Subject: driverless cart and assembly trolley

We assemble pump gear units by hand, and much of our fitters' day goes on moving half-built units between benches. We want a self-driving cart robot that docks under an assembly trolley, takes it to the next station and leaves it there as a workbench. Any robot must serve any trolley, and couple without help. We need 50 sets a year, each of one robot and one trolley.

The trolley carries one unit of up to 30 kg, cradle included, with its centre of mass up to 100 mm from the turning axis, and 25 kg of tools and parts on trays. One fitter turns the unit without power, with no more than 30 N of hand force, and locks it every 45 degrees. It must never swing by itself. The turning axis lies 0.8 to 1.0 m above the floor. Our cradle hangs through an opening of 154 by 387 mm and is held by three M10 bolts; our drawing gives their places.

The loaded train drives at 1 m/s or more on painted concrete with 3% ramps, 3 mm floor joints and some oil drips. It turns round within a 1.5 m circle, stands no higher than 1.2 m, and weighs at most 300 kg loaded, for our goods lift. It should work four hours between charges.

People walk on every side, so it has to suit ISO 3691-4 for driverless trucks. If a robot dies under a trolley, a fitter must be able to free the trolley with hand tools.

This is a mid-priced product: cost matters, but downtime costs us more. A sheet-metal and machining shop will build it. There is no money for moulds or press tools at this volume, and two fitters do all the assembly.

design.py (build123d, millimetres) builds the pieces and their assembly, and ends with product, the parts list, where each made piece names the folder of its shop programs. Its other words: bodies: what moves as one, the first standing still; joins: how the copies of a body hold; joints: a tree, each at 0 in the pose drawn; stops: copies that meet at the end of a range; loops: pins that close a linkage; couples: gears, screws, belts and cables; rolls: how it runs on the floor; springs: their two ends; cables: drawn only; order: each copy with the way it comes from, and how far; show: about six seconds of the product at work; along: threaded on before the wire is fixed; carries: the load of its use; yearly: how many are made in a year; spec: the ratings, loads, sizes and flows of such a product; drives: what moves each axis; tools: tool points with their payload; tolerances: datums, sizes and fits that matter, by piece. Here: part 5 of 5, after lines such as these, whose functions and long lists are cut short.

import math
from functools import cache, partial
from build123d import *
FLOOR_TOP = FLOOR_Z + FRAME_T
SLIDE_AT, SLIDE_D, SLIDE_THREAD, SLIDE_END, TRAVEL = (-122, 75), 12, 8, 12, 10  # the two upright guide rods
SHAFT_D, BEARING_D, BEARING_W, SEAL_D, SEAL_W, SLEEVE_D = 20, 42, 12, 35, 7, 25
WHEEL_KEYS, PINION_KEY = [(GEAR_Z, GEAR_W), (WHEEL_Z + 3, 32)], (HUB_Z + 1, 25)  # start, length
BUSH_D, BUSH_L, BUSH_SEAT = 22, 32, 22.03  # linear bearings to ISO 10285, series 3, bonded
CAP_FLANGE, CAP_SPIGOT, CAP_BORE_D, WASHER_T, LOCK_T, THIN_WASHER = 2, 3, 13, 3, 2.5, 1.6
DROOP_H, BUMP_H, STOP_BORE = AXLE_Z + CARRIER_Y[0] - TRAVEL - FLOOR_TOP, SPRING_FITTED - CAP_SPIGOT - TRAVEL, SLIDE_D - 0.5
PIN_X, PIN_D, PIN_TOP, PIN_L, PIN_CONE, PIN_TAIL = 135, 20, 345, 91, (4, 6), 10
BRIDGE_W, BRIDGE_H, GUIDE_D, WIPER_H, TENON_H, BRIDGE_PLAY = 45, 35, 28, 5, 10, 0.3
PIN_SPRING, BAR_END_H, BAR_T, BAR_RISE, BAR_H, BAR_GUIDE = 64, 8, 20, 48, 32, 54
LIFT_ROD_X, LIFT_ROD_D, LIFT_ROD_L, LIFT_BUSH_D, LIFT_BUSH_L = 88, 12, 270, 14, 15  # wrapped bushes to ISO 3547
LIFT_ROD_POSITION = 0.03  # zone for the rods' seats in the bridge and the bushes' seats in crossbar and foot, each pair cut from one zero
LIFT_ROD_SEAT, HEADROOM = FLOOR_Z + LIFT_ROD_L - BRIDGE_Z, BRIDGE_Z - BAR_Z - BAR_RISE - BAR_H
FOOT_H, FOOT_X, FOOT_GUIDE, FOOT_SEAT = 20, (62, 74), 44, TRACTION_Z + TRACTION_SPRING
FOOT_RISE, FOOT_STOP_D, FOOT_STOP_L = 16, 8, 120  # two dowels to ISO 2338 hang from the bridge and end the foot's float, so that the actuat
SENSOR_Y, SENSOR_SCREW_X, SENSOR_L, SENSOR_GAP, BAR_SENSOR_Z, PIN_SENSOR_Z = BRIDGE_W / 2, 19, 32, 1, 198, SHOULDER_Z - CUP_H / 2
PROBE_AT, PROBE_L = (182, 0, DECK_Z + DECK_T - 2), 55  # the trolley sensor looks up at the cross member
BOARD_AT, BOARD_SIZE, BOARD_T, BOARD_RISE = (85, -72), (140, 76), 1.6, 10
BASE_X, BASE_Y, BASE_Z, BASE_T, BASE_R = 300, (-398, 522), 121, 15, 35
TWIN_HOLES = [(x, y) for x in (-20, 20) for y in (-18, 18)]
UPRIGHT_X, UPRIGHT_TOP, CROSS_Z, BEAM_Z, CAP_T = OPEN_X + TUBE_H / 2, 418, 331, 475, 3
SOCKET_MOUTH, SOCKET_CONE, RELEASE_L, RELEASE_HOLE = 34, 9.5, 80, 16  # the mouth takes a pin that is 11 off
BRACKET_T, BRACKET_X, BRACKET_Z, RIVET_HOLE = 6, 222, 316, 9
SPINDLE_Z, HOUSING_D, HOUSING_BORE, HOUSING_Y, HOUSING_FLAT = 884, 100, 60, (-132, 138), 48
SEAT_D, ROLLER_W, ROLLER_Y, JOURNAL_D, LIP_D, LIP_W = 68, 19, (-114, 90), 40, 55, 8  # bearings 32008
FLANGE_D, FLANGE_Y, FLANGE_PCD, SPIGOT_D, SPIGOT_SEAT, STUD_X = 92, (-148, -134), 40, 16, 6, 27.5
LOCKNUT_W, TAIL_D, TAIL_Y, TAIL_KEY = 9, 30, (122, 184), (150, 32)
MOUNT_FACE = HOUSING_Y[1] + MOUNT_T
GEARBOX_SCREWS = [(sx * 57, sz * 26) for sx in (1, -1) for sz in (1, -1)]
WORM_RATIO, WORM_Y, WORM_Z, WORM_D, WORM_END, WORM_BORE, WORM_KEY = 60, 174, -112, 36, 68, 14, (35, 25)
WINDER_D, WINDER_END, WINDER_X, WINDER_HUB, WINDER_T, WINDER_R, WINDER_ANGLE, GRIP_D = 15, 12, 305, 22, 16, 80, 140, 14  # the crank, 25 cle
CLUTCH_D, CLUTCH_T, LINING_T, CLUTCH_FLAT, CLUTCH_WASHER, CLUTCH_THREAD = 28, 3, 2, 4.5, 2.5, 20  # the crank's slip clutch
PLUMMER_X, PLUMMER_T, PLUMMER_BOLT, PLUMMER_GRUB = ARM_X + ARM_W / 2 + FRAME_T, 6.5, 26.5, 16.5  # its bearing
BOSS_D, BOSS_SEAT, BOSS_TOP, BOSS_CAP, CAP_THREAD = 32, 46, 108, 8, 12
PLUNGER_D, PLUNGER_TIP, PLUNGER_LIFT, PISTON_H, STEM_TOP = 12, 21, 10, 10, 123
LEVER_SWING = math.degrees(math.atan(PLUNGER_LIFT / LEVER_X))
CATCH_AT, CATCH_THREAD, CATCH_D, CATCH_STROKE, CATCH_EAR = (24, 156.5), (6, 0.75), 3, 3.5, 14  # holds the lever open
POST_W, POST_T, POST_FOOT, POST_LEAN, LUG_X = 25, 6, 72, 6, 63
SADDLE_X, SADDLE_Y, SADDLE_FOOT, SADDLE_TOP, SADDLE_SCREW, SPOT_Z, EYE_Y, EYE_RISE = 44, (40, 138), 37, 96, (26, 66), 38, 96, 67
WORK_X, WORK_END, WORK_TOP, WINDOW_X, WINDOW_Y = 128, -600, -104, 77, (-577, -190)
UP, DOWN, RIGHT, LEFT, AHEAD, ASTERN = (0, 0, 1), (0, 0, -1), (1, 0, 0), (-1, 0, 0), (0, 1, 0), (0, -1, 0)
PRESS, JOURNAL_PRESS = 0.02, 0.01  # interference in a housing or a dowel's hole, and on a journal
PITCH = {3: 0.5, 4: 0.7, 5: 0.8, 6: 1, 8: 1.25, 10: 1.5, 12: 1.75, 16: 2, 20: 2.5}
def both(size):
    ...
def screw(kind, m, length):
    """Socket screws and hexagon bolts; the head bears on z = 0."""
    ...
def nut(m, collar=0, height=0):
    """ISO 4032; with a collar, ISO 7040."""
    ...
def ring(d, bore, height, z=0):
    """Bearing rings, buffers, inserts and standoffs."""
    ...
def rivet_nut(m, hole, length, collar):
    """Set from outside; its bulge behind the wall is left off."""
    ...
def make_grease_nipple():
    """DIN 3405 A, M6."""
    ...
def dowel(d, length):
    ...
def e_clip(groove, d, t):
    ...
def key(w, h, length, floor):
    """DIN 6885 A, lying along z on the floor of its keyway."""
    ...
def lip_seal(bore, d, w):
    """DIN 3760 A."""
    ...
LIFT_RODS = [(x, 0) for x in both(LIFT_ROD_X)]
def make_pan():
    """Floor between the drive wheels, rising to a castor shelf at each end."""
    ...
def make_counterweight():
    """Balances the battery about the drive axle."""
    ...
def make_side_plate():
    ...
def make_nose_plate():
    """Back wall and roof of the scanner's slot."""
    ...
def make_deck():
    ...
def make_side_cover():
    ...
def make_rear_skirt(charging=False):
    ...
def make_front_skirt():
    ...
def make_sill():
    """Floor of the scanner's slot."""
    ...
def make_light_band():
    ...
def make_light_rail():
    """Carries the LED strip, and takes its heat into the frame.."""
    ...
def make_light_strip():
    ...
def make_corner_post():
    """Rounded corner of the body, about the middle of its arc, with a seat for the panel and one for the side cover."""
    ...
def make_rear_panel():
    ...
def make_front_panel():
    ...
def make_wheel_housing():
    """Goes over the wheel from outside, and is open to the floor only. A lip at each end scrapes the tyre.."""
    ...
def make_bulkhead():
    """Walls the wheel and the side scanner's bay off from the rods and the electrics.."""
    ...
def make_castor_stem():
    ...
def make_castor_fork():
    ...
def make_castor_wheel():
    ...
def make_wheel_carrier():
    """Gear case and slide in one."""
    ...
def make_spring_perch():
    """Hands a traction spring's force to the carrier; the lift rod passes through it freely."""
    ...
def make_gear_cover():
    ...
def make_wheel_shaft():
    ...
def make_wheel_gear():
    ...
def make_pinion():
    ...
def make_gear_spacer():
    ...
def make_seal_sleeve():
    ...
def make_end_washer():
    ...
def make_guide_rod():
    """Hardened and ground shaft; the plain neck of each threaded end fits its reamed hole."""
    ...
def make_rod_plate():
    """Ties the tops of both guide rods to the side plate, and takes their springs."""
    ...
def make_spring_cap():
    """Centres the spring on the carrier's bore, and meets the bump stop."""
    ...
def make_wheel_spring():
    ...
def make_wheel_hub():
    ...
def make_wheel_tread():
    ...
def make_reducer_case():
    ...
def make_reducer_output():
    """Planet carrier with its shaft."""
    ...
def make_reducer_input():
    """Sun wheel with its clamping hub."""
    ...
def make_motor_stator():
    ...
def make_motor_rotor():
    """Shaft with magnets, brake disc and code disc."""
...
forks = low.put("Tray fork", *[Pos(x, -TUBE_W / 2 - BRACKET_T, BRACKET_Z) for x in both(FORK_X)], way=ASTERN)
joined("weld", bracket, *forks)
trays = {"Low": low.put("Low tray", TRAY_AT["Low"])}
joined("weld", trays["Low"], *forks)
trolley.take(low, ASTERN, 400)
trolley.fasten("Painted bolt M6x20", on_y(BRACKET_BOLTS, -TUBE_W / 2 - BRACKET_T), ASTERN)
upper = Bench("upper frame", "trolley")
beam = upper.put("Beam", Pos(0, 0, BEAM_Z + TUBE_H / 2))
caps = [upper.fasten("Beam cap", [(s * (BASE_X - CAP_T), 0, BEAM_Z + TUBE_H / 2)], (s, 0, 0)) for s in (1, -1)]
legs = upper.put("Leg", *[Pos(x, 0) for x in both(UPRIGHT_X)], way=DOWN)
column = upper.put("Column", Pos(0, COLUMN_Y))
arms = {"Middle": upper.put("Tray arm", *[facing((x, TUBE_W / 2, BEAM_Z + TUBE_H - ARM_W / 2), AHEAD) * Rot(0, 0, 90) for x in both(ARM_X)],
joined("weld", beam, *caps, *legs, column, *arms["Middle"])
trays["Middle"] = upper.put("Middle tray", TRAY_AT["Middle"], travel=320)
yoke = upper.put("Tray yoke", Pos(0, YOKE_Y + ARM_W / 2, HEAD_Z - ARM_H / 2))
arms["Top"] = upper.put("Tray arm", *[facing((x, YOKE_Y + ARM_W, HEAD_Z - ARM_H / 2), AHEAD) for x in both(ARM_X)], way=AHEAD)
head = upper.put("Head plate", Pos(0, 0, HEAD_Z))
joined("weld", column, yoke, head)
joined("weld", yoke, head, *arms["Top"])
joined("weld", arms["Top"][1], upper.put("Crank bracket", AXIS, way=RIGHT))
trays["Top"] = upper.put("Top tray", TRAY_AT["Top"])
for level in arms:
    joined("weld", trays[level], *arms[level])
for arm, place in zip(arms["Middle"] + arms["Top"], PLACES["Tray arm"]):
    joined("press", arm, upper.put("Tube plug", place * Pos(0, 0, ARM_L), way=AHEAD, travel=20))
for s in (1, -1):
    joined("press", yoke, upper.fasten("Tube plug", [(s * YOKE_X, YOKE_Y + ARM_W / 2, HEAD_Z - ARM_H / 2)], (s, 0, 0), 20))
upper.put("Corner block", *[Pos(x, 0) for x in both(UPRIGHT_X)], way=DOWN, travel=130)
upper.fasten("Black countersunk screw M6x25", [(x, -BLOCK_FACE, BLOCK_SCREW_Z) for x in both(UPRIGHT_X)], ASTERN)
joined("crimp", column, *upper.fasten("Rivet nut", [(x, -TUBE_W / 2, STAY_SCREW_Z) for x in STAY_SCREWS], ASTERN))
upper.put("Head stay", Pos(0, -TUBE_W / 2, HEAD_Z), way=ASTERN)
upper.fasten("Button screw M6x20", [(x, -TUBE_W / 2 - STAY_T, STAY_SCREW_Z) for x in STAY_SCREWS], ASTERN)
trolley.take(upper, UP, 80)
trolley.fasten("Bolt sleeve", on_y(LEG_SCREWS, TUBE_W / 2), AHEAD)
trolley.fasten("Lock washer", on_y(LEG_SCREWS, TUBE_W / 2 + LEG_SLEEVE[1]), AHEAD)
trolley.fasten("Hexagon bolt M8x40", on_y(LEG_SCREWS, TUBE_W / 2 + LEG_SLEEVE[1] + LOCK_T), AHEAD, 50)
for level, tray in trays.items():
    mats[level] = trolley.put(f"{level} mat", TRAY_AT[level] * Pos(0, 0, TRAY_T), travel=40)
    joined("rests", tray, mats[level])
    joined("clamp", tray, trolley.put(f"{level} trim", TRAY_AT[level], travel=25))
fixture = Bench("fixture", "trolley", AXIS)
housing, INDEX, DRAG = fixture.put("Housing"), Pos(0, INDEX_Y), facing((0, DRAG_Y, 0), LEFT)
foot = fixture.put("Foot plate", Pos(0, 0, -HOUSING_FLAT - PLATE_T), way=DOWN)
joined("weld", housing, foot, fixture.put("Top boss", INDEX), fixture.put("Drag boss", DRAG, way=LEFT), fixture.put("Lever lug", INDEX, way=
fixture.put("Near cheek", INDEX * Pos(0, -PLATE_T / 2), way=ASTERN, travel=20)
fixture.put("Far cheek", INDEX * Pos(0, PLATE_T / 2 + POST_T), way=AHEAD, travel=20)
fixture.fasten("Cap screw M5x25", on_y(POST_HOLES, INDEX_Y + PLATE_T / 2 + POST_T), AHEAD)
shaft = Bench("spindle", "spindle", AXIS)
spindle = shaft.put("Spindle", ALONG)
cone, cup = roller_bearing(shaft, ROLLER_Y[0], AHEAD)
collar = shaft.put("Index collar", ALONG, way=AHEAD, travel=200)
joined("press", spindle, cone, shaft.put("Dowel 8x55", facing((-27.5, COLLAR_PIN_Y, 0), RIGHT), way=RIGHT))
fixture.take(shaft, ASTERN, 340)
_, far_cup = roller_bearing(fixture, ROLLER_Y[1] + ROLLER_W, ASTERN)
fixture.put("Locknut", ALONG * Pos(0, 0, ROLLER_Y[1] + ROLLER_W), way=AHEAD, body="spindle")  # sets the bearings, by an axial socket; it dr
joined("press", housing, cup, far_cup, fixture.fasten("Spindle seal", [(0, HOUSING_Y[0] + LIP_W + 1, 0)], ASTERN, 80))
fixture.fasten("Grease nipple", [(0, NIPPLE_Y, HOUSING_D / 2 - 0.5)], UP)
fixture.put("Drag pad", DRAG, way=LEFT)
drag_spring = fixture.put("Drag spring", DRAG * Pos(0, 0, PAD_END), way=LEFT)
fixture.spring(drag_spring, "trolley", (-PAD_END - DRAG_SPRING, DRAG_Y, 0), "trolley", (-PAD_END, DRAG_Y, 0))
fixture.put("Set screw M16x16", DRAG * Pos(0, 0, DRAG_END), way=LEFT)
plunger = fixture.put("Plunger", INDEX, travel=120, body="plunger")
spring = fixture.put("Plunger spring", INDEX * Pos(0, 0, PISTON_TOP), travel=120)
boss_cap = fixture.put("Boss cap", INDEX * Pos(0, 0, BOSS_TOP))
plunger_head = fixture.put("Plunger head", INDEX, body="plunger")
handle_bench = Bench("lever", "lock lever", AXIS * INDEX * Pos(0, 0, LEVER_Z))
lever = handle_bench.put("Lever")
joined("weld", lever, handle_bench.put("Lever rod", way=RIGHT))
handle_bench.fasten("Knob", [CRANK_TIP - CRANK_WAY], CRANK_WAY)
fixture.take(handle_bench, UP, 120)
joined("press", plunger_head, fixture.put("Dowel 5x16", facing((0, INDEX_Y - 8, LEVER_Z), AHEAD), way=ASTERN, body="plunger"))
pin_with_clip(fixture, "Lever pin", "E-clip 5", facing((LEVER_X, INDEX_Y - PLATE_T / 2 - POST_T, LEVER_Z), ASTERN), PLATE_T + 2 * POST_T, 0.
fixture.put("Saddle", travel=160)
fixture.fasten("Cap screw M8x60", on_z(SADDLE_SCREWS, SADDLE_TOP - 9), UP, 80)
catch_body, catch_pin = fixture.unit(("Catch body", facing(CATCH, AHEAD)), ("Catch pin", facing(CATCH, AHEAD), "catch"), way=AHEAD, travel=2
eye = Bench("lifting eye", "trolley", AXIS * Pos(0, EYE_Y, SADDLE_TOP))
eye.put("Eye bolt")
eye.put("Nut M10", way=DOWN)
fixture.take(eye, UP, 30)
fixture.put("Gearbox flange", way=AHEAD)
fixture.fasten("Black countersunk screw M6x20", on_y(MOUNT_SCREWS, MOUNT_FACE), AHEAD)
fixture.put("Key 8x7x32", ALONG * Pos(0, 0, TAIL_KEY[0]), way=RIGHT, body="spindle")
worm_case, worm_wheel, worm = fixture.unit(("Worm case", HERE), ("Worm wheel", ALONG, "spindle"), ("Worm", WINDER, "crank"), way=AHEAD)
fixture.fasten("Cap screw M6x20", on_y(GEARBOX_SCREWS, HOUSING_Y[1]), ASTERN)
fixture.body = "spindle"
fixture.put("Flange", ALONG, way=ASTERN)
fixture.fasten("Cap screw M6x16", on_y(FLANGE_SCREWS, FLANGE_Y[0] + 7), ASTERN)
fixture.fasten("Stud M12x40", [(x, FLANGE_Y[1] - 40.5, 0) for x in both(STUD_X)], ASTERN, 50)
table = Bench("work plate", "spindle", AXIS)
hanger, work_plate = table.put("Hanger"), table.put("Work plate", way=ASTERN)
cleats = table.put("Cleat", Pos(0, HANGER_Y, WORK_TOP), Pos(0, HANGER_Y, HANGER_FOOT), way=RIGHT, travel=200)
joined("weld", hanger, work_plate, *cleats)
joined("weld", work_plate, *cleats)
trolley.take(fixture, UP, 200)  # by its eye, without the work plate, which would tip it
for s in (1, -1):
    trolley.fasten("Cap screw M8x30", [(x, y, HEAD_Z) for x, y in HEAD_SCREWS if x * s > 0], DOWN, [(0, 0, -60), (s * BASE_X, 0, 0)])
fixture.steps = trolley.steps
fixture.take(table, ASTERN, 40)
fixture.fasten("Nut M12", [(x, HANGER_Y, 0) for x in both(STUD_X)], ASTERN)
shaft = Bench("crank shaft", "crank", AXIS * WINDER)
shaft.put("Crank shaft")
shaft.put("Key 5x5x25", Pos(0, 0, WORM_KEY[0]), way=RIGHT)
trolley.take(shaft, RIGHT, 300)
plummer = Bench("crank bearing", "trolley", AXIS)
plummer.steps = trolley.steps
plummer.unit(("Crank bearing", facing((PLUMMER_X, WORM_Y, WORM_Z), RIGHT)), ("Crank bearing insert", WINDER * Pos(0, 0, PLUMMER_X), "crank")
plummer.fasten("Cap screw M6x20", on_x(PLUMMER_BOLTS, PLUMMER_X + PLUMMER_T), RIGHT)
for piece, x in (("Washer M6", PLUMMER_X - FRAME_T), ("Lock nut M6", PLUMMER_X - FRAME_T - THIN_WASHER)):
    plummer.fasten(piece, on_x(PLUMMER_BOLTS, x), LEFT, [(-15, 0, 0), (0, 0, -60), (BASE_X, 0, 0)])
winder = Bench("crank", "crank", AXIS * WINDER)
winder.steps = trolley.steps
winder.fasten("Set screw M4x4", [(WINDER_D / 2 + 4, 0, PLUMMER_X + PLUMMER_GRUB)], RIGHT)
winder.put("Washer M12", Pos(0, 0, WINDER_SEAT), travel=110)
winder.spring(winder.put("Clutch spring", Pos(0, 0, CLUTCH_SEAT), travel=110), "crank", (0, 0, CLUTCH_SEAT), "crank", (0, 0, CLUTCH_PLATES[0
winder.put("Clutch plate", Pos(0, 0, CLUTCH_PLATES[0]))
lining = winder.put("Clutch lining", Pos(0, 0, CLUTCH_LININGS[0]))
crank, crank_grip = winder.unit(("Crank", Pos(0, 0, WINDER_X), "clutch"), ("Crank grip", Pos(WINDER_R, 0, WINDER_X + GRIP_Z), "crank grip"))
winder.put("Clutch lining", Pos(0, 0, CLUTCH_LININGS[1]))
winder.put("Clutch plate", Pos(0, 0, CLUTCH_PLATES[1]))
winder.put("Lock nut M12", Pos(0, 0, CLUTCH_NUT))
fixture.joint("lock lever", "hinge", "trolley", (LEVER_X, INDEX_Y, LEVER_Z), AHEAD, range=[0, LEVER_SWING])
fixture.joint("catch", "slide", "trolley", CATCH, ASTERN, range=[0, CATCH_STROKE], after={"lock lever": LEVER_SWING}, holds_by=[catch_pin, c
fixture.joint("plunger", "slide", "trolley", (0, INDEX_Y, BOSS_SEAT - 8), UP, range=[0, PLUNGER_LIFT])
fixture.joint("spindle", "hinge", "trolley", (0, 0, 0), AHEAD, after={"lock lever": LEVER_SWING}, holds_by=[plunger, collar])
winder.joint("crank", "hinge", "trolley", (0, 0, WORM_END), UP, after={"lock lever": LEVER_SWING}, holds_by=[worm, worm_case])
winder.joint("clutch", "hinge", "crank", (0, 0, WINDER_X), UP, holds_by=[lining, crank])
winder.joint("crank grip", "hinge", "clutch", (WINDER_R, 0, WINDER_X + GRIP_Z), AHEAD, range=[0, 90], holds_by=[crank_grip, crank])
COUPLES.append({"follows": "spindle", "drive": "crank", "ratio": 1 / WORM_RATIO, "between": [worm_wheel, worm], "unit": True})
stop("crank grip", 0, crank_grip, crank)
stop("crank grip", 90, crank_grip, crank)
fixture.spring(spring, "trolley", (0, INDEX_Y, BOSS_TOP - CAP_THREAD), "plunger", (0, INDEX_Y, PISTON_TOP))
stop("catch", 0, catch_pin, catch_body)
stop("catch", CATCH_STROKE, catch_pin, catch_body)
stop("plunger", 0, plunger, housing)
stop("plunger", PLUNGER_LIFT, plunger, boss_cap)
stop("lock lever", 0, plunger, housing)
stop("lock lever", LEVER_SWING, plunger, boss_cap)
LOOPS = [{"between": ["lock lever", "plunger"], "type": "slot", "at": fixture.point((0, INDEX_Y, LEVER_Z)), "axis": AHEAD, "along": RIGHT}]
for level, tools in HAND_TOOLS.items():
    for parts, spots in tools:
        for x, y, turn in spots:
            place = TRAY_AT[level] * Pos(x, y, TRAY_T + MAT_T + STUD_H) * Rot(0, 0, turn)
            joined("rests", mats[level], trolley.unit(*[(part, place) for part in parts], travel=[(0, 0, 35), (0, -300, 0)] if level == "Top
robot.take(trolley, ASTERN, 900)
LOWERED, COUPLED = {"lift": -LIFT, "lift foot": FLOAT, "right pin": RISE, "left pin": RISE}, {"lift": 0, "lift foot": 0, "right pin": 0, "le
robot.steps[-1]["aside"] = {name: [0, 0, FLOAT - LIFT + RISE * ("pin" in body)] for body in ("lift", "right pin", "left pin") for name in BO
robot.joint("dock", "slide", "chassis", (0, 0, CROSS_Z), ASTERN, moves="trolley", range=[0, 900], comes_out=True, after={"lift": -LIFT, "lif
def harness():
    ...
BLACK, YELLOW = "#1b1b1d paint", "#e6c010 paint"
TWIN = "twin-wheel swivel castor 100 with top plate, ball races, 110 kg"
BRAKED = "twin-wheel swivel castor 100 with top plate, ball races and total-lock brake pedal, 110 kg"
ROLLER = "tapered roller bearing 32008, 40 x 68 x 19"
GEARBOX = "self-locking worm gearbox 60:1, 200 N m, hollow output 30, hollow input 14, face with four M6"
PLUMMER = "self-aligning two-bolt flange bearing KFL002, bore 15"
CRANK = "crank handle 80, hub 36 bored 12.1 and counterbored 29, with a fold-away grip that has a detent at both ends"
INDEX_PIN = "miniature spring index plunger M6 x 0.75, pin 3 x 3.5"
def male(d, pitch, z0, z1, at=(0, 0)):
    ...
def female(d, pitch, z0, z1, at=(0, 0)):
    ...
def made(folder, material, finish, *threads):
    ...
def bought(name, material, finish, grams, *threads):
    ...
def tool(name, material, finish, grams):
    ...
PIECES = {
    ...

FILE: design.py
    "Twin castor tyre": bought(TWIN, "TPU", "#3a3a3a rubber", 55),
    "Braked castor plate": bought(BRAKED, "steel", "zinc steel", 220, *[female(6, 1, BASE_Z, BASE_Z - TWIN_PLATE_T, at) for at in TWIN_HOLES]),
    "Braked castor body": bought(BRAKED, "PA6", "#dcdad6 plastic", 280),
    "Braked castor wheels": bought(BRAKED, "PA6", "#c9c9c6 plastic", 240),
    "Braked castor tyre": bought(BRAKED, "TPU", "#3a3a3a rubber", 55),
    "Braked castor pedal": bought(BRAKED, "steel", "dark grey paint", 90),
    "Corner block": made("corner_block", "PA12", "#e6e2da plastic"),
    "Leg": made("leg", "mild steel S235", YELLOW),
    "Bolt sleeve": made("bolt_sleeve", "steel C45", "zinc steel"),
    "Pedestal": made("pedestal", "acetal (POM)", "black plastic"),
    "Beam": made("beam", "mild steel S235", YELLOW),
    "Beam cap": made("beam_cap", "mild steel S235", YELLOW),
    "Column": made("column", "mild steel S235", YELLOW),
    "Head stay": made("head_stay", "mild steel S235", "blackened steel"),
    "Tray arm": made("tray_arm", "mild steel S235", YELLOW),
    "Tray yoke": made("tray_yoke", "mild steel S235", YELLOW),
    "Head plate": made("head_plate", "mild steel S235", YELLOW),
    "Low tray": made("low_tray", "mild steel S235", YELLOW),
    "Middle tray": made("middle_tray", "mild steel S235", YELLOW),
    "Top tray": made("top_tray", "mild steel S235", YELLOW),
    "Tube plug": bought("ribbed tube plug 40 x 20", "LDPE", "black plastic", 5),
    "Low trim": bought("clip-on rubber edge trim 7 x 16 for 2 mm sheet, 1.5 m", "rubber", "black rubber", 140),
    "Middle trim": bought("clip-on rubber edge trim 7 x 16 for 2 mm sheet, 2.2 m", "rubber", "black rubber", 210),
    "Top trim": bought("clip-on rubber edge trim 7 x 16 for 2 mm sheet, 2.0 m", "rubber", "black rubber", 195),
    "Low mat": bought("coin-pattern NBR matting 3.5 mm, cut to 455 x 237", "rubber NBR", "#262424 rubber", 400),
    "Middle mat": bought("coin-pattern NBR matting 3.5 mm, cut to 543 x 550", "rubber NBR", "#262424 rubber", 1090),
    "Top mat": bought("coin-pattern NBR matting 3.5 mm, cut to 543 x 510", "rubber NBR", "#262424 rubber", 900),
    "Housing": made("housing", "structural steel S355", YELLOW),
    "Foot plate": made("foot_plate", "mild steel S235", YELLOW),
    "Top boss": made("top_boss", "mild steel S235", YELLOW, female(20, 2.5, BOSS_TOP, BOSS_TOP - CAP_THREAD - 4)),
    "Boss cap": made("boss_cap", "mild steel S235", YELLOW, male(20, 2.5, -CAP_THREAD, -4)),
    "Drag boss": made("drag_boss", "mild steel S235", YELLOW),
    "Drag pad": made("drag_pad", "phosphor bronze", "bronze"),
    "Drag spring": made("drag_spring", "spring steel", "steel"),
    "Lever lug": made("lever_lug", "mild steel S235", YELLOW),
    "Near cheek": made("near_cheek", "mild steel S235", "blackened steel"),
    "Far cheek": made("far_cheek", "mild steel S235", "blackened steel"),
    "Lever pin": made("lever_pin", "steel C45", "blackened steel"),
    "Catch body": bought(INDEX_PIN, "steel", "blackened steel", 2, male(*CATCH_THREAD, -POST_T, 0)),
    "Catch pin": bought(INDEX_PIN, "steel", "blackened steel", 4),
    "Lever": made("lever", "mild steel S235", "blackened steel"),
    "Lever rod": made("lever_rod", "steel C45", "blackened steel"),
    "Knob": bought("ball knob DIN 319 32 x M10", "bakelite", "black plastic", 22, female(10, 1.5, -13, 2)),
    "Plunger": made("plunger", "alloy steel 42CrMo4", "blackened steel", male(8, 1.25, STEM_TOP, STEM_TOP + 12)),
    "Plunger spring": made("plunger_spring", "spring steel", "steel"),
    "Plunger head": made("plunger_head", "steel C45", "blackened steel", female(8, 1.25, STEM_TOP, STEM_TOP + 15)),
    "Spindle": made("spindle", "steel C45", "steel", male(40, 1.5, THREAD_Y, TAIL_Y[0])),
    "Index collar": made("index_collar", "alloy steel 42CrMo4", "steel"),
    "Flange": made("flange", "steel C45", YELLOW, *[female(12, 1.75, *FLANGE_Y, (x, 0)) for x in both(STUD_X)]),
    "Spindle bearing cone": bought(ROLLER, "steel", "steel", 190),
    "Spindle bearing cup": bought(ROLLER, "steel", "steel", 80),
    "Spindle seal": bought("shaft seal DIN 3760 A 55 x 68 x 8 NBR", "rubber NBR", "black rubber", 15),
    "Locknut": bought("self-locking shaft nut M40 x 1.5, KM8 size", "steel", "steel", 85, female(40, 1.5, 0, LOCKNUT_W)),
    "Grease nipple": bought("funnel grease nipple DIN 3405 A M6", "steel", YELLOW, 2, male(6, 1, 0, -5.5)),
    "Gearbox flange": made("gearbox_flange", "mild steel S235", YELLOW),
    "Key 8x7x32": bought("parallel key DIN 6885 A 8 x 7 x 32", "steel", "steel", 13),
    "Worm case": bought(GEARBOX, "aluminium", "#6e6e6c paint", 2600, *[{"male": False, "d": 6, "pitch": 1, "from": [x, MOUNT_FACE, z], "to": [x, MOUNT_FACE + 13, z]} for x, z in GEARBOX_SCREWS]),
    "Worm wheel": bought(GEARBOX, "phosphor bronze", "bronze", 2300),
    "Worm": bought(GEARBOX, "steel", "steel", 650),
    "Crank shaft": made("crank_shaft", "steel C45", "blackened steel", male(WINDER_END, PITCH[WINDER_END], WINDER_TIP - CLUTCH_THREAD, WINDER_TIP)),
    "Clutch plate": made("clutch_plate", "stainless steel 304", "stainless steel"),
    "Clutch lining": bought("moulded friction washer 28 x 12.3 x 2, friction 0.3", "bakelite", "#4a3a2c plastic", 2),
    "Clutch spring": made("clutch_spring", "spring steel", "blackened steel"),
    "Key 5x5x25": bought("parallel key DIN 6885 A 5 x 5 x 25", "steel", "steel", 5),
    "Crank bracket": made("crank_bracket", "mild steel S235", YELLOW),
    "Crank bearing": bought(PLUMMER, "zinc", "zinc steel", 55),
    "Crank bearing insert": bought(PLUMMER, "steel", "steel", 45, {"male": False, "d": 4, "pitch": 0.7, "from": [WINDER_D / 2 + 4, 0, PLUMMER_GRUB], "to": [WINDER_D / 2, 0, PLUMMER_GRUB]}),
    "Crank": bought(CRANK, "aluminium", "black paint", 95),
    "Crank grip": bought(CRANK, "PA6", "black plastic", 30),
    "Saddle": made("saddle", "aluminium 6061-T6", "#8d8a86 paint", female(10, 1.5, SADDLE_TOP, SADDLE_TOP - 24, (0, EYE_Y))),
    "Eye bolt": bought("long-shank lifting eye bolt M10, 230 kg", "steel", "zinc steel", 110, male(10, 1.5, -20, 24)),
    "Hanger": made("hanger", "mild steel S235", "blackened steel"),
    "Cleat": made("cleat", "mild steel S235", "blackened steel"),
    "Work plate": made("work_plate", "mild steel S235", "steel"),
    "Mallet head": tool("copper mallet 1.5 kg", "copper", "copper", 1450),
    "Mallet handle": tool("copper mallet 1.5 kg", "beech", "beech", 120),
    "Hammer head": tool("fitter's hammer 500 g", "steel", "blackened steel", 500),
    "Hammer shaft": tool("fitter's hammer 500 g", "PA6", "#ddd6c8 plastic", 45),
    "Hammer grip": tool("fitter's hammer 500 g", "rubber", "black rubber", 90),
    "Socket set": tool("set of ten sockets on a rail", "steel", "chrome", 650),
    "Large socket": tool("socket 32 mm", "steel", "chrome", 340),
    "Small socket": tool("socket 19 mm", "steel", "chrome", 150),
    "Deep socket": tool("deep socket 17 mm", "steel", "chrome", 220),
    "Spanner": tool("combination spanner 19 mm", "steel", "chrome", 190),
    "Screwdriver handle": tool("screwdriver 6 x 110", "PP", "#8e1c2c plastic", 70),
    "Screwdriver blade": tool("screwdriver 6 x 110", "steel", "chrome", 24),
    "Ratchet": tool("ratchet 1/2 inch", "steel", "chrome", 380),
    "Pliers": tool("long-nose pliers 160", "steel", "#d99a1c plastic", 160),
    "Black handle": tool("impact extension 150", "steel", "blackened steel", 380),
    "Red handle": tool("pry bar 180", "steel", "#a81c30 plastic", 200),
    "Drift": tool("hollow bearing drift 62", "steel", "#4a4846 paint", 1300),
    "Bottle": tool("bottle of thread locker 250 ml", "HDPE", "#b01c30 plastic", 280),
    "Bottle nozzle": tool("bottle of thread locker 250 ml", "HDPE", "white plastic", 6),
    "Oil can": tool("oil bottle 200 ml", "HDPE", "light grey plastic", 190),
    "Lock washer": bought("wedge-lock washer pair M8, 8.7 x 13.5 x 2.5", "steel", "zinc steel", 2),
    "Rivet nut": bought("blind rivet nut M6, flush head, hole 9, grip 2.5 to 4.5", "steel", "zinc steel", 4, female(6, 1, -5, -13)),
    "Rivet nut M12": bought("blind rivet nut M12, flush head, hole 16, grip 1 to 4", "steel", "zinc steel", 16, female(12, 1.75, -8, -22)),
    "Washer M6": {"bought": "ISO7089 M6"},
    "Washer M12": {"bought": "ISO7089 M12"},
    "Nut M8": {"bought": "ISO4032 M8"},
    "Nut M10": {"bought": "ISO4032 M10"},
    "Nut M12": {"bought": "ISO4032 M12"},
    "Lock nut M6": {"bought": "ISO7040 M6"},
    "Lock nut M12": {"bought": "ISO7040 M12"},
    "Thin nut M8x1": {"bought": "ISO4035 M8x1"},
    "Thin nut M12x1": {"bought": "ISO4035 M12x1"},
    "Clinch nut M4": {"bought": "CLINCH M4"},
    "Standoff M3x10": {"bought": "STANDOFF M3x10"},
    "Insert M4x8": {"bought": "INSERT M4x8"},
    "E-clip 5": {"bought": "DIN6799 5"},
    "E-clip 8": {"bought": "DIN6799 8"},
    "Dowel 4x14": {"bought": "ISO2338 4x14"},
    "Dowel 5x16": {"bought": "ISO2338 5x16"},
    "Dowel 8x55": {"bought": "ISO2338 8x55"},
    "Dowel 8x120": {"bought": "ISO2338 8x120"},
    "Black countersunk screw M6x20": {"bought": "ISO10642 M6x20", "finish": "blackened steel"},
    "Black countersunk screw M6x25": {"bought": "ISO10642 M6x25", "finish": "blackened steel"},
    "Bright button screw M4x10": {"bought": "ISO7380 M4x10", "finish": "stainless steel"},
    "Button screw M3x6": {"bought": "ISO7380 M3x6"},
    "Button screw M4x6": {"bought": "ISO7380 M4x6"},
    "Button screw M4x8": {"bought": "ISO7380 M4x8"},
    "Button screw M4x10": {"bought": "ISO7380 M4x10"},
    "Button screw M4x12": {"bought": "ISO7380 M4x12"},
    "Button screw M5x10": {"bought": "ISO7380 M5x10"},
    "Button screw M6x20": {"bought": "ISO7380 M6x20"},
    "Button screw M8x20": {"bought": "ISO7380 M8x20"},
    "Cap screw M4x12": {"bought": "ISO4762 M4x12"},
    "Cap screw M4x16": {"bought": "ISO4762 M4x16"},
    "Cap screw M5x20": {"bought": "ISO4762 M5x20"},
    "Cap screw M5x25": {"bought": "ISO4762 M5x25"},
    "Cap screw M5x40": {"bought": "ISO4762 M5x40"},
    "Cap screw M6x14": {"bought": "ISO4762 M6x14"},
    "Cap screw M6x16": {"bought": "ISO4762 M6x16"},
    "Cap screw M6x20": {"bought": "ISO4762 M6x20"},
    "Cap screw M8x20": {"bought": "ISO4762 M8x20"},
    "Cap screw M8x30": {"bought": "ISO4762 M8x30"},
    "Cap screw M8x60": {"bought": "ISO4762 M8x60"},
    "Countersunk screw M4x12": {"bought": "ISO10642 M4x12"},
    "Countersunk screw M6x16": {"bought": "ISO10642 M6x16", "finish": "stainless steel"},
    "Countersunk screw M6x25": {"bought": "ISO10642 M6x25"},
    "Hexagon bolt M8x20": {"bought": "ISO4017 M8x20"},
    "Hexagon bolt M8x40": {"bought": "ISO4017 M8x40"},
    "Hexagon bolt M12x80": {"bought": "ISO4017 M12x80"},
    "Painted bolt M6x20": {"bought": "ISO4017 M6x20", "finish": YELLOW},
    "Set screw M4x4": {"bought": "ISO4026 M4x4"},
    "Set screw M5x8": {"bought": "ISO4026 M5x8"},
    "Set screw M16x16": {"bought": "ISO4026 M16x16"},
    "Stud M12x40": {"bought": "ROD M12x40"},
}


def rod_seats(face, z):
    """Both bores on the lift rods' axes, held to their places from the face that they are square to."""
    return {"general": "ISO 2768-mK", "datums": [face], "features": [{"at": [*at, z], "size": "H7", "position": LIFT_ROD_POSITION} for at in LIFT_RODS]}


TOLERANCES = {
    "Bridge": rod_seats([0, 0, 0], LIFT_ROD_SEAT / 2),
    "Crossbar": rod_seats([LIFT_ROD_X / 2, 0, BAR_TOP], BAR_TOP - BAR_GUIDE / 2),
    "Actuator foot": rod_seats([FOOT_X[0] / 2, 0, FLOOR_TOP], FOOT_SEAT + FOOT_GUIDE / 2),
}

def copies(piece, shape):
    return [place * shape for place in PLACES[piece]]


if __name__ == "__main__":
    assembly = Compound(children=[
        *copies("Pan", make_pan()),  # Pan
        *copies("Side plate", make_side_plate()),  # Side plate
        *copies("Counterweight", make_counterweight()),  # Counterweight
        *copies("Nose plate", make_nose_plate()),  # Nose plate
        *copies("Deck", make_deck()),  # Deck
        *copies("Side cover", make_side_cover()),  # Side cover
        *copies("Rear skirt", make_rear_skirt()),  # Rear skirt
        *copies("Front skirt", make_front_skirt()),  # Front skirt
        *copies("Sill", make_sill()),  # Sill
        *copies("Light band", make_light_band()),  # Light band
        *copies("Light rail", make_light_rail()),  # Light rail
        *copies("Light strip", make_light_strip()),  # Light strip
        *copies("Corner post", make_corner_post()),  # Corner post
        *copies("Rear panel", make_rear_panel()),  # Rear panel
        *copies("Front panel", make_front_panel()),  # Front panel
        *copies("Wheel housing", make_wheel_housing()),  # Wheel housing
        *copies("Bulkhead", make_bulkhead()),  # Bulkhead
        *copies("Castor stem", make_castor_stem()),  # Castor stem
        *copies("Castor fork", make_castor_fork()),  # Castor fork
        *copies("Castor wheel", make_castor_wheel()),  # Castor wheel
        *copies("Wheel carrier", make_wheel_carrier()),  # Wheel carrier
        *copies("Spring perch", make_spring_perch()),  # Spring perch
        *copies("Gear cover", make_gear_cover()),  # Gear cover
        *copies("Wheel shaft", make_wheel_shaft()),  # Wheel shaft
        *copies("Wheel gear", make_wheel_gear()),  # Wheel gear
        *copies("Pinion", make_pinion()),  # Pinion
        *copies("Gear spacer", make_gear_spacer()),  # Gear spacer
        *copies("Seal sleeve", make_seal_sleeve()),  # Seal sleeve
        *copies("End washer", make_end_washer()),  # End washer
        *copies("Guide rod", make_guide_rod()),  # Guide rod
        *copies("Linear bearing", ring(BUSH_D, SLIDE_D + 0.03, BUSH_L)),  # Linear bearing
        *copies("Rod plate", make_rod_plate()),  # Rod plate
        *copies("Spring cap", make_spring_cap()),  # Spring cap
        *copies("Wheel spring", make_wheel_spring()),  # Wheel spring
        *copies("Droop stop", ring(24, STOP_BORE, DROOP_H)),  # Droop stop
        *copies("Bump stop", ring(19, STOP_BORE, BUMP_H)),  # Bump stop
        *copies("Wheel hub", make_wheel_hub()),  # Wheel hub
        *copies("Wheel tread", make_wheel_tread()),  # Wheel tread
        *copies("Wheel bearing inner ring", ring(27, SHAFT_D, BEARING_W)),  # Wheel bearing inner ring
        *copies("Wheel bearing outer ring", ring(BEARING_D, 27, BEARING_W)),  # Wheel bearing outer ring
        *copies("Wheel seal", lip_seal(SLEEVE_D, SEAL_D, SEAL_W)),  # Wheel seal
        *copies("Key 6x6x16", key(6, 6, WHEEL_KEYS[0][1], SHAFT_D / 2 - 3.5)),  # Key 6x6x16
        *copies("Key 6x6x32", key(6, 6, WHEEL_KEYS[1][1], SHAFT_D / 2 - 3.5)),  # Key 6x6x32
        *copies("Reducer case", make_reducer_case()),  # Reducer case
        *copies("Reducer output", make_reducer_output()),  # Reducer output
        *copies("Reducer input", make_reducer_input()),  # Reducer input
        *copies("Motor stator", make_motor_stator()),  # Motor stator
        *copies("Motor rotor", make_motor_rotor()),  # Motor rotor
        *copies("Motor brake", make_motor_brake()),  # Motor brake
        *copies("Motor encoder", make_motor_encoder()),  # Motor encoder
        *copies("Bridge", make_bridge()),  # Bridge
        *copies("Pin guide", make_pin_guide()),  # Pin guide
        *copies("Wiper", lip_seal(PIN_D, GUIDE_D, WIPER_H)),  # Wiper
        *copies("Coupling pin", make_coupling_pin()),  # Coupling pin
        *copies("Pin spring", make_pin_spring()),  # Pin spring
        *copies("Spring retainer", make_spring_retainer()),  # Spring retainer
        *copies("Spring cup", make_spring_cup()),  # Spring cup
        *copies("Lift rod", make_lift_rod()),  # Lift rod
        *copies("Lift bush", ring(LIFT_BUSH_D + PRESS, LIFT_ROD_D + 0.05, LIFT_BUSH_L)),  # Lift bush
        *copies("Traction spring", make_traction_spring()),  # Traction spring
        *copies("Crossbar", make_crossbar()),  # Crossbar
        *copies("Actuator foot", make_actuator_foot()),  # Actuator foot
        *copies("Clevis pin", make_clevis_pin()),  # Clevis pin
        *copies("Actuator case", make_actuator_case()),  # Actuator case
        *copies("Actuator rod", make_actuator_rod()),  # Actuator rod
        *copies("Sensor plate", make_sensor_plate()),  # Sensor plate
        *copies("Pin sensor plate", make_pin_sensor_plate()),  # Pin sensor plate
        *copies("Lift sensor", dowel(8, SENSOR_L)),  # Lift sensor
        *copies("Trolley sensor", dowel(12, PROBE_L)),  # Trolley sensor
        *copies("Battery", make_battery()),  # Battery
        *copies("Battery cradle", make_battery_cradle()),  # Battery cradle
        *copies("Battery strap", make_battery_strap()),  # Battery strap
        *copies("Battery pad", make_battery_pad()),  # Battery pad
        *copies("Electronics tray", make_electronics_tray()),  # Electronics tray
        *copies("Tray spacer", make_tray_spacer()),  # Tray spacer
        *copies("Computer", make_computer()),  # Computer
        *copies("DIN rail", make_din_rail()),  # DIN rail
        *copies("Converter", rail_unit("Converter")),  # Converter
        *copies("Safety controller", rail_unit("Safety controller")),  # Safety controller
        *copies("Contactor", rail_unit("Contactor")),  # Contactor
        *copies("Precharge resistor", rail_unit("Precharge resistor")),  # Precharge resistor
        *copies("Distribution block", rail_unit("Distribution block")),  # Distribution block
        *copies("Servo driver", make_servo_driver()),  # Servo driver
        *copies("Interface board", make_interface_board()),  # Interface board
        *copies("Scanner body", make_scanner_body()),  # Scanner body
        *copies("Scanner hood", make_scanner_hood()),  # Scanner hood
        *copies("Side scanner body", make_flank_body()),  # Side scanner body
        *copies("Side scanner hood", make_flank_hood()),  # Side scanner hood
        *copies("Main fuse", make_main_fuse()),  # Main fuse
        *copies("Radio", make_radio()),  # Radio
        *copies("Stop collar", make_stop_collar()),  # Stop collar
        *copies("Stop cap", make_stop_cap()),  # Stop cap
        *copies("Stop contacts", make_stop_contacts()),  # Stop contacts
        *copies("Push button", make_push_button()),  # Push button
        *copies("Isolator", make_isolator()),  # Isolator
        *copies("Isolator knob", make_switch_knob()),  # Isolator knob
        *copies("Isolator nut", ring(30, 22, 5)),  # Isolator nut
        *copies("Release switch", make_release_switch()),  # Release switch
        *copies("Release switch knob", make_switch_knob()),  # Release switch knob
        *copies("Release switch nut", ring(30, 22, 5)),  # Release switch nut
        *copies("Sounder", make_sounder()),  # Sounder
        *copies("Sounder nut", ring(30, 22, 5)),  # Sounder nut
        *copies("Charge block", make_charge_block()),  # Charge block
        *copies("Charge contact", make_charge_contact()),  # Charge contact
        *copies("Grommet", make_grommet()),  # Grommet
        *copies("Base plate", make_base_plate()),  # Base plate
        *copies("Facing plate", make_facing_plate()),  # Facing plate
        *copies("Upright", make_upright()),  # Upright
        *copies("Gusset", make_gusset()),  # Gusset
        *copies("Brace", make_brace()),  # Brace
        *copies("Cross member", make_cross_member()),  # Cross member
        *copies("Round socket", make_round_socket()),  # Round socket
        *copies("Slotted socket", make_slotted_socket()),  # Slotted socket
        *copies("Tray bracket", make_tray_bracket()),  # Tray bracket
        *copies("Tray fork", make_tray_fork()),  # Tray fork
        *copies("Twin castor plate", make_twin_plate()),  # Twin castor plate
        *copies("Twin castor body", make_twin_body()),  # Twin castor body
        *copies("Twin castor wheels", make_twin_wheels()),  # Twin castor wheels
        *copies("Twin castor tyre", make_twin_tyre()),  # Twin castor tyre
        *copies("Braked castor plate", make_twin_plate()),  # Braked castor plate
        *copies("Braked castor body", make_twin_body(braked=True)),  # Braked castor body
        *copies("Braked castor wheels", make_twin_wheels()),  # Braked castor wheels
        *copies("Braked castor tyre", make_twin_tyre()),  # Braked castor tyre
        *copies("Braked castor pedal", make_castor_pedal()),  # Braked castor pedal
        *copies("Corner block", make_corner_block()),  # Corner block
        *copies("Leg", make_leg()),  # Leg
        *copies("Bolt sleeve", make_bolt_sleeve()),  # Bolt sleeve
        *copies("Pedestal", make_pedestal()),  # Pedestal
        *copies("Beam", make_beam()),  # Beam
        *copies("Beam cap", make_beam_cap()),  # Beam cap
        *copies("Column", make_column()),  # Column
        *copies("Head stay", make_head_stay()),  # Head stay
        *copies("Tray arm", make_tray_arm()),  # Tray arm
        *copies("Tray yoke", make_tray_yoke()),  # Tray yoke
        *copies("Head plate", make_head_plate()),  # Head plate
        *copies("Low tray", make_tray("Low")),  # Low tray
        *copies("Middle tray", make_tray("Middle")),  # Middle tray
        *copies("Top tray", make_tray("Top")),  # Top tray
        *copies("Tube plug", make_tube_plug()),  # Tube plug
        *copies("Low trim", make_trim("Low")),  # Low trim
        *copies("Middle trim", make_trim("Middle")),  # Middle trim
        *copies("Top trim", make_trim("Top")),  # Top trim
        *copies("Low mat", make_mat("Low")),  # Low mat
        *copies("Middle mat", make_mat("Middle")),  # Middle mat
        *copies("Top mat", make_mat("Top")),  # Top mat
        *copies("Housing", make_housing()),  # Housing
        *copies("Foot plate", make_foot_plate()),  # Foot plate
        *copies("Top boss", make_top_boss()),  # Top boss
        *copies("Boss cap", make_boss_cap()),  # Boss cap
        *copies("Drag boss", make_drag_boss()),  # Drag boss
        *copies("Drag pad", make_drag_pad()),  # Drag pad
        *copies("Drag spring", make_drag_spring()),  # Drag spring
        *copies("Lever lug", make_lever_lug()),  # Lever lug
        *copies("Near cheek", make_near_cheek()),  # Near cheek
        *copies("Far cheek", make_far_cheek()),  # Far cheek
        *copies("Lever pin", make_lever_pin()),  # Lever pin
        *copies("Catch body", make_catch_body()),  # Catch body
        *copies("Catch pin", make_catch_pin()),  # Catch pin
        *copies("Lever", make_lever()),  # Lever
        *copies("Lever rod", make_lever_rod()),  # Lever rod
        *copies("Knob", make_knob()),  # Knob
        *copies("Plunger", make_plunger()),  # Plunger
        *copies("Plunger spring", make_plunger_spring()),  # Plunger spring
        *copies("Plunger head", make_plunger_head()),  # Plunger head
        *copies("Spindle", make_spindle()),  # Spindle
        *copies("Index collar", make_index_collar()),  # Index collar
        *copies("Flange", make_flange()),  # Flange
        *copies("Spindle bearing cone", roller_ring(inner=True)),  # Spindle bearing cone
        *copies("Spindle bearing cup", roller_ring(inner=False)),  # Spindle bearing cup
        *copies("Spindle seal", lip_seal(LIP_D, SEAT_D, LIP_W)),  # Spindle seal
        *copies("Locknut", make_locknut()),  # Locknut
        *copies("Grease nipple", make_grease_nipple()),  # Grease nipple
        *copies("Gearbox flange", make_gearbox_flange()),  # Gearbox flange
        *copies("Key 8x7x32", key(8, 7, TAIL_KEY[1], TAIL_D / 2 - 4)),  # Key 8x7x32
        *copies("Worm case", make_worm_case()),  # Worm case
        *copies("Worm wheel", make_worm_wheel()),  # Worm wheel
        *copies("Worm", make_worm()),  # Worm
        *copies("Crank shaft", make_crank_shaft()),  # Crank shaft
        *copies("Clutch plate", make_clutch_plate()),  # Clutch plate
        *copies("Clutch lining", ring(CLUTCH_D, WINDER_END + 0.3, LINING_T)),  # Clutch lining
        *copies("Clutch spring", make_clutch_spring()),  # Clutch spring
        *copies("Key 5x5x25", key(5, 5, WORM_KEY[1], WORM_BORE / 2 - 3)),  # Key 5x5x25
        *copies("Crank bracket", make_crank_bracket()),  # Crank bracket
        *copies("Crank bearing", make_crank_bearing()),  # Crank bearing
        *copies("Crank bearing insert", make_bearing_insert()),  # Crank bearing insert
        *copies("Crank", make_crank()),  # Crank
        *copies("Crank grip", make_crank_grip()),  # Crank grip
        *copies("Saddle", make_saddle()),  # Saddle
        *copies("Eye bolt", make_eye_bolt()),  # Eye bolt
        *copies("Hanger", make_hanger()),  # Hanger
        *copies("Cleat", make_cleat()),  # Cleat
        *copies("Work plate", make_work_plate()),  # Work plate
        *copies("Mallet head", make_mallet_head()),  # Mallet head
        *copies("Mallet handle", handle(40, 288, 32, 22)),  # Mallet handle
        *copies("Hammer head", make_hammer_head()),  # Hammer head
        *copies("Hammer shaft", handle(52, 80, 27, 19)),  # Hammer shaft
        *copies("Hammer grip", handle(132, 162, 30, 22)),  # Hammer grip
        *copies("Socket set", make_socket_set()),  # Socket set
        *copies("Large socket", hand_socket(50, 32)),  # Large socket
        *copies("Small socket", hand_socket(32, 44)),  # Small socket
        *copies("Deep socket", hand_socket(30, 72)),  # Deep socket
        *copies("Spanner", spanner(165, 40)),  # Spanner
        *copies("Screwdriver handle", grip(28, 105)),  # Screwdriver handle
        *copies("Screwdriver blade", blade(6, 105, 110, 14)),  # Screwdriver blade

        *copies("Ratchet", make_ratchet()),  # Ratchet
        *copies("Pliers", make_pliers()),  # Pliers
        *copies("Black handle", grip(24, 150)),  # Black handle
        *copies("Red handle", grip(22, 180)),  # Red handle
        *copies("Drift", make_drift()),  # Drift
        *copies("Bottle", make_bottle()),  # Bottle
        *copies("Bottle nozzle", make_nozzle()),  # Bottle nozzle
        *copies("Oil can", make_can()),  # Oil can
        *copies("Lock washer", ring(13.5, 8.7, LOCK_T)),  # Lock washer
        *copies("Rivet nut", rivet_nut(6, RIVET_HOLE, 13, 5)),  # Rivet nut
        *copies("Rivet nut M12", rivet_nut(12, RELEASE_HOLE, 22, 8)),  # Rivet nut M12
        *copies("Washer M6", ring(12, 6.4, THIN_WASHER)),  # Washer M6
        *copies("Washer M12", ring(24, 13, CLUTCH_WASHER)),  # Washer M12
        *copies("Nut M8", nut(8)),  # Nut M8
        *copies("Nut M10", nut(10)),  # Nut M10
        *copies("Nut M12", nut(12)),  # Nut M12
        *copies("Lock nut M6", nut(6, collar=1.8)),  # Lock nut M6
        *copies("Lock nut M12", nut(12, collar=3.6)),  # Lock nut M12
        *copies("Thin nut M8x1", nut(8, height=4)),  # Thin nut M8x1
        *copies("Thin nut M12x1", nut(12, height=6)),  # Thin nut M12x1
        *copies("Clinch nut M4", make_clinch_nut()),  # Clinch nut M4
        *copies("Standoff M3x10", ring(4.2, 3, BOARD_RISE)),  # Standoff M3x10
        *copies("Insert M4x8", ring(5, 4, 8, -8)),  # Insert M4x8
        *copies("E-clip 5", e_clip(5, 11, 0.7)),  # E-clip 5
        *copies("E-clip 8", e_clip(8, 16, 1)),  # E-clip 8
        *copies("Dowel 4x14", dowel(4, 14)),  # Dowel 4x14
        *copies("Dowel 5x16", dowel(5, 16)),  # Dowel 5x16
        *copies("Dowel 8x55", dowel(8, 55)),  # Dowel 8x55
        *copies("Dowel 8x120", dowel(FOOT_STOP_D, FOOT_STOP_L)),  # Dowel 8x120
        *copies("Black countersunk screw M6x20", screw("ISO10642", 6, 20)),  # Black countersunk screw M6x20
        *copies("Black countersunk screw M6x25", screw("ISO10642", 6, 25)),  # Black countersunk screw M6x25
        *copies("Bright button screw M4x10", screw("ISO7380", 4, 10)),  # Bright button screw M4x10
        *copies("Button screw M3x6", screw("ISO7380", 3, 6)),  # Button screw M3x6
        *copies("Button screw M4x6", screw("ISO7380", 4, 6)),  # Button screw M4x6
        *copies("Button screw M4x8", screw("ISO7380", 4, 8)),  # Button screw M4x8
        *copies("Button screw M4x10", screw("ISO7380", 4, 10)),  # Button screw M4x10
        *copies("Button screw M4x12", screw("ISO7380", 4, 12)),  # Button screw M4x12
        *copies("Button screw M5x10", screw("ISO7380", 5, 10)),  # Button screw M5x10
        *copies("Button screw M6x20", screw("ISO7380", 6, 20)),  # Button screw M6x20
        *copies("Button screw M8x20", screw("ISO7380", 8, 20)),  # Button screw M8x20
        *copies("Cap screw M4x12", screw("ISO4762", 4, 12)),  # Cap screw M4x12
        *copies("Cap screw M4x16", screw("ISO4762", 4, 16)),  # Cap screw M4x16
        *copies("Cap screw M5x20", screw("ISO4762", 5, 20)),  # Cap screw M5x20
        *copies("Cap screw M5x25", screw("ISO4762", 5, 25)),  # Cap screw M5x25
        *copies("Cap screw M5x40", screw("ISO4762", 5, 40)),  # Cap screw M5x40
        *copies("Cap screw M6x14", screw("ISO4762", 6, 14)),  # Cap screw M6x14
        *copies("Cap screw M6x16", screw("ISO4762", 6, 16)),  # Cap screw M6x16
        *copies("Cap screw M6x20", screw("ISO4762", 6, 20)),  # Cap screw M6x20
        *copies("Cap screw M8x20", screw("ISO4762", 8, 20)),  # Cap screw M8x20
        *copies("Cap screw M8x30", screw("ISO4762", 8, 30)),  # Cap screw M8x30
        *copies("Cap screw M8x60", screw("ISO4762", 8, 60)),  # Cap screw M8x60
        *copies("Countersunk screw M4x12", screw("ISO10642", 4, 12)),  # Countersunk screw M4x12
        *copies("Countersunk screw M6x16", screw("ISO10642", 6, 16)),  # Countersunk screw M6x16
        *copies("Countersunk screw M6x25", screw("ISO10642", 6, 25)),  # Countersunk screw M6x25
        *copies("Hexagon bolt M8x20", screw("ISO4017", 8, 20)),  # Hexagon bolt M8x20
        *copies("Hexagon bolt M8x40", screw("ISO4017", 8, 40)),  # Hexagon bolt M8x40
        *copies("Hexagon bolt M12x80", screw("ISO4017", 12, RELEASE_L)),  # Hexagon bolt M12x80
        *copies("Painted bolt M6x20", screw("ISO4017", 6, 20)),  # Painted bolt M6x20
        *copies("Set screw M4x4", screw("ISO4026", 4, 4)),  # Set screw M4x4
        *copies("Set screw M5x8", screw("ISO4026", 5, 8)),  # Set screw M5x8
        *copies("Set screw M16x16", screw("ISO4026", 16, 16)),  # Set screw M16x16
        *copies("Stud M12x40", screw("ROD", 12, 40)),  # Stud M12x40
    ])

product = {
    "name": "Autonomous mobile cart robot with assembly trolley",
    "yearly": 50,
    "pieces": PIECES,
    "bodies": BODIES,
    "joins": JOINS,
    "joints": JOINTS,
    "stops": STOPS,
    "loops": LOOPS,
    "couples": COUPLES,
    "springs": SPRINGS,
    "drives": DRIVES,
    "tolerances": TOLERANCES,
    "rolls": {"along": AHEAD, "wheels": WHEELS},
    "tools": [{"on": "Work plate-1", "at": [0, sum(WINDOW_Y) / 2, SPINDLE_Z + WORK_TOP], "payload_kg": 30}],
    "carries": [{"on": ["Work plate-1"], "newtons": 300}, {"on": ["Top mat-1"], "newtons": 100}, {"on": ["Middle mat-1"], "newtons": 100}, {"on": ["Low mat-1"], "newtons": 50}],
    # Battery rail, 25.6 V, 40 A fuse: battery, main fuse, isolator, distribution block, on 6 mm2 leads along the right wall. The skirt's contacts charge the pack through its fused one-way port, 20 A, and are dead away from the charger.
    # Drive rail, 25.6 V, 30 A fuse: two contactors in series, bridged by the precharge resistor (0.25 A at most), then 4 mm2 leads to each servo driver (10 A rated, 20 A peak a motor).
    #   Each driver reaches its motor and brake by the orange cable and its encoder by the green one; the violet CAN runs from the computer through both drivers to the BMS.
    # Driver logic, 25.6 V, a 5 A fuse each, ahead of the contactors: encoders and CAN stay alive through every stop.
    # Brake release, 25.6 V, 5 A fuse: the switch on the front panel opens both brakes, and its second contact holds the safety controller in stop.
    # Logic rail, 24 V, 2.5 A from the converter (5 A fuse): computer, safety controller, and through these the radio, the four scanners, the four sensors of the coupling, and the sounder.
    #   The safety controller reads both stop buttons, the reset button, the scanners, and the two pin sensors, the crossbar's and the trolley sensor, each on two channels (yellow), and both encoders through the drivers' outputs.
    #   It picks the scanners' fields by speed and direction. The trolley's large field is the default, and stays latched until the crossbar is down, both pin sensors are off and no trolley is seen: only then it takes the bare robot's.
    #   With the crossbar up it lets the wheels run only while both pins and the trolley are seen. A missed pin, a broken lead or two channels that disagree stop the robot until it is reset.
    #   The narrow docking field, which the computer asks for, is granted under 0.3 m/s and with the crossbar down only. The sounder warns before each start, while the robot docks or reverses, and while the lift moves.
    #   A scanner's trip ramps the wheels down at 0.8 m/s2 (SS1), then takes their torque off (STO) and closes the brakes. A stop button does the same, and drops both contactors.
    # Lift rail, 25.6 V, 5 A fuse: through the safety controller's relay output, which opens at once on any stop and closes only at standstill, to the interface board's two relays, which reverse the actuator (2.5 A).
    # Auxiliary rail, 25.6 V, 5 A fuse: the interface board, which reads the lift rail and the start button, and talks to the computer by RS-485.
    #   Its leads are keyed by series: JST VH for the supply, Micro-Fit for the lift rail, Mini-Fit for the actuator, JST PH for RS-485, JST XH for the lights (three pins) and the start button (two).
    # Light rail, 12 V, 2 A from the board's converter: both LED strips (0.67 A each), each on a data line of its own, green under way, amber where it turns, red when stopped.
    "cables": harness(),
    "order": GROUPS + robot.steps,
    "show": [
        {"move": {"roll": 500}, "seconds": 1.6},
        {"move": LOWERED, "seconds": 0.7},
        {"move": {"roll": 1250, "dock": 750}, "seconds": 1.8},
        {"move": {"lock lever": LEVER_SWING, "crank grip": 90}, "seconds": 0.4},
        {"move": {"catch": CATCH_STROKE}, "seconds": 0.1},
        {"move": {"crank": 180 * WORM_RATIO}, "seconds": 1.6},
        {"move": {"catch": 0}, "seconds": 0.1},
        {"move": {"lock lever": 0, "crank grip": 0}, "seconds": 0.3},
        {"move": {"roll": 500, "dock": 0}, "seconds": 1.6},
        {"move": COUPLED, "seconds": 0.6},
    ],
    "spec": {
        "grams": 162000, "volts": 25.6, "watts": 545,
        "loads": [{"joint": "lock lever", "newtons": 200}, {"on": "Coupling pin-1", "newtons": 1000, "way": AHEAD, "at": [PIN_X, 0, CROSS_Z]}, {"joint": "spindle", "newton_metres": 42}],
    },
}
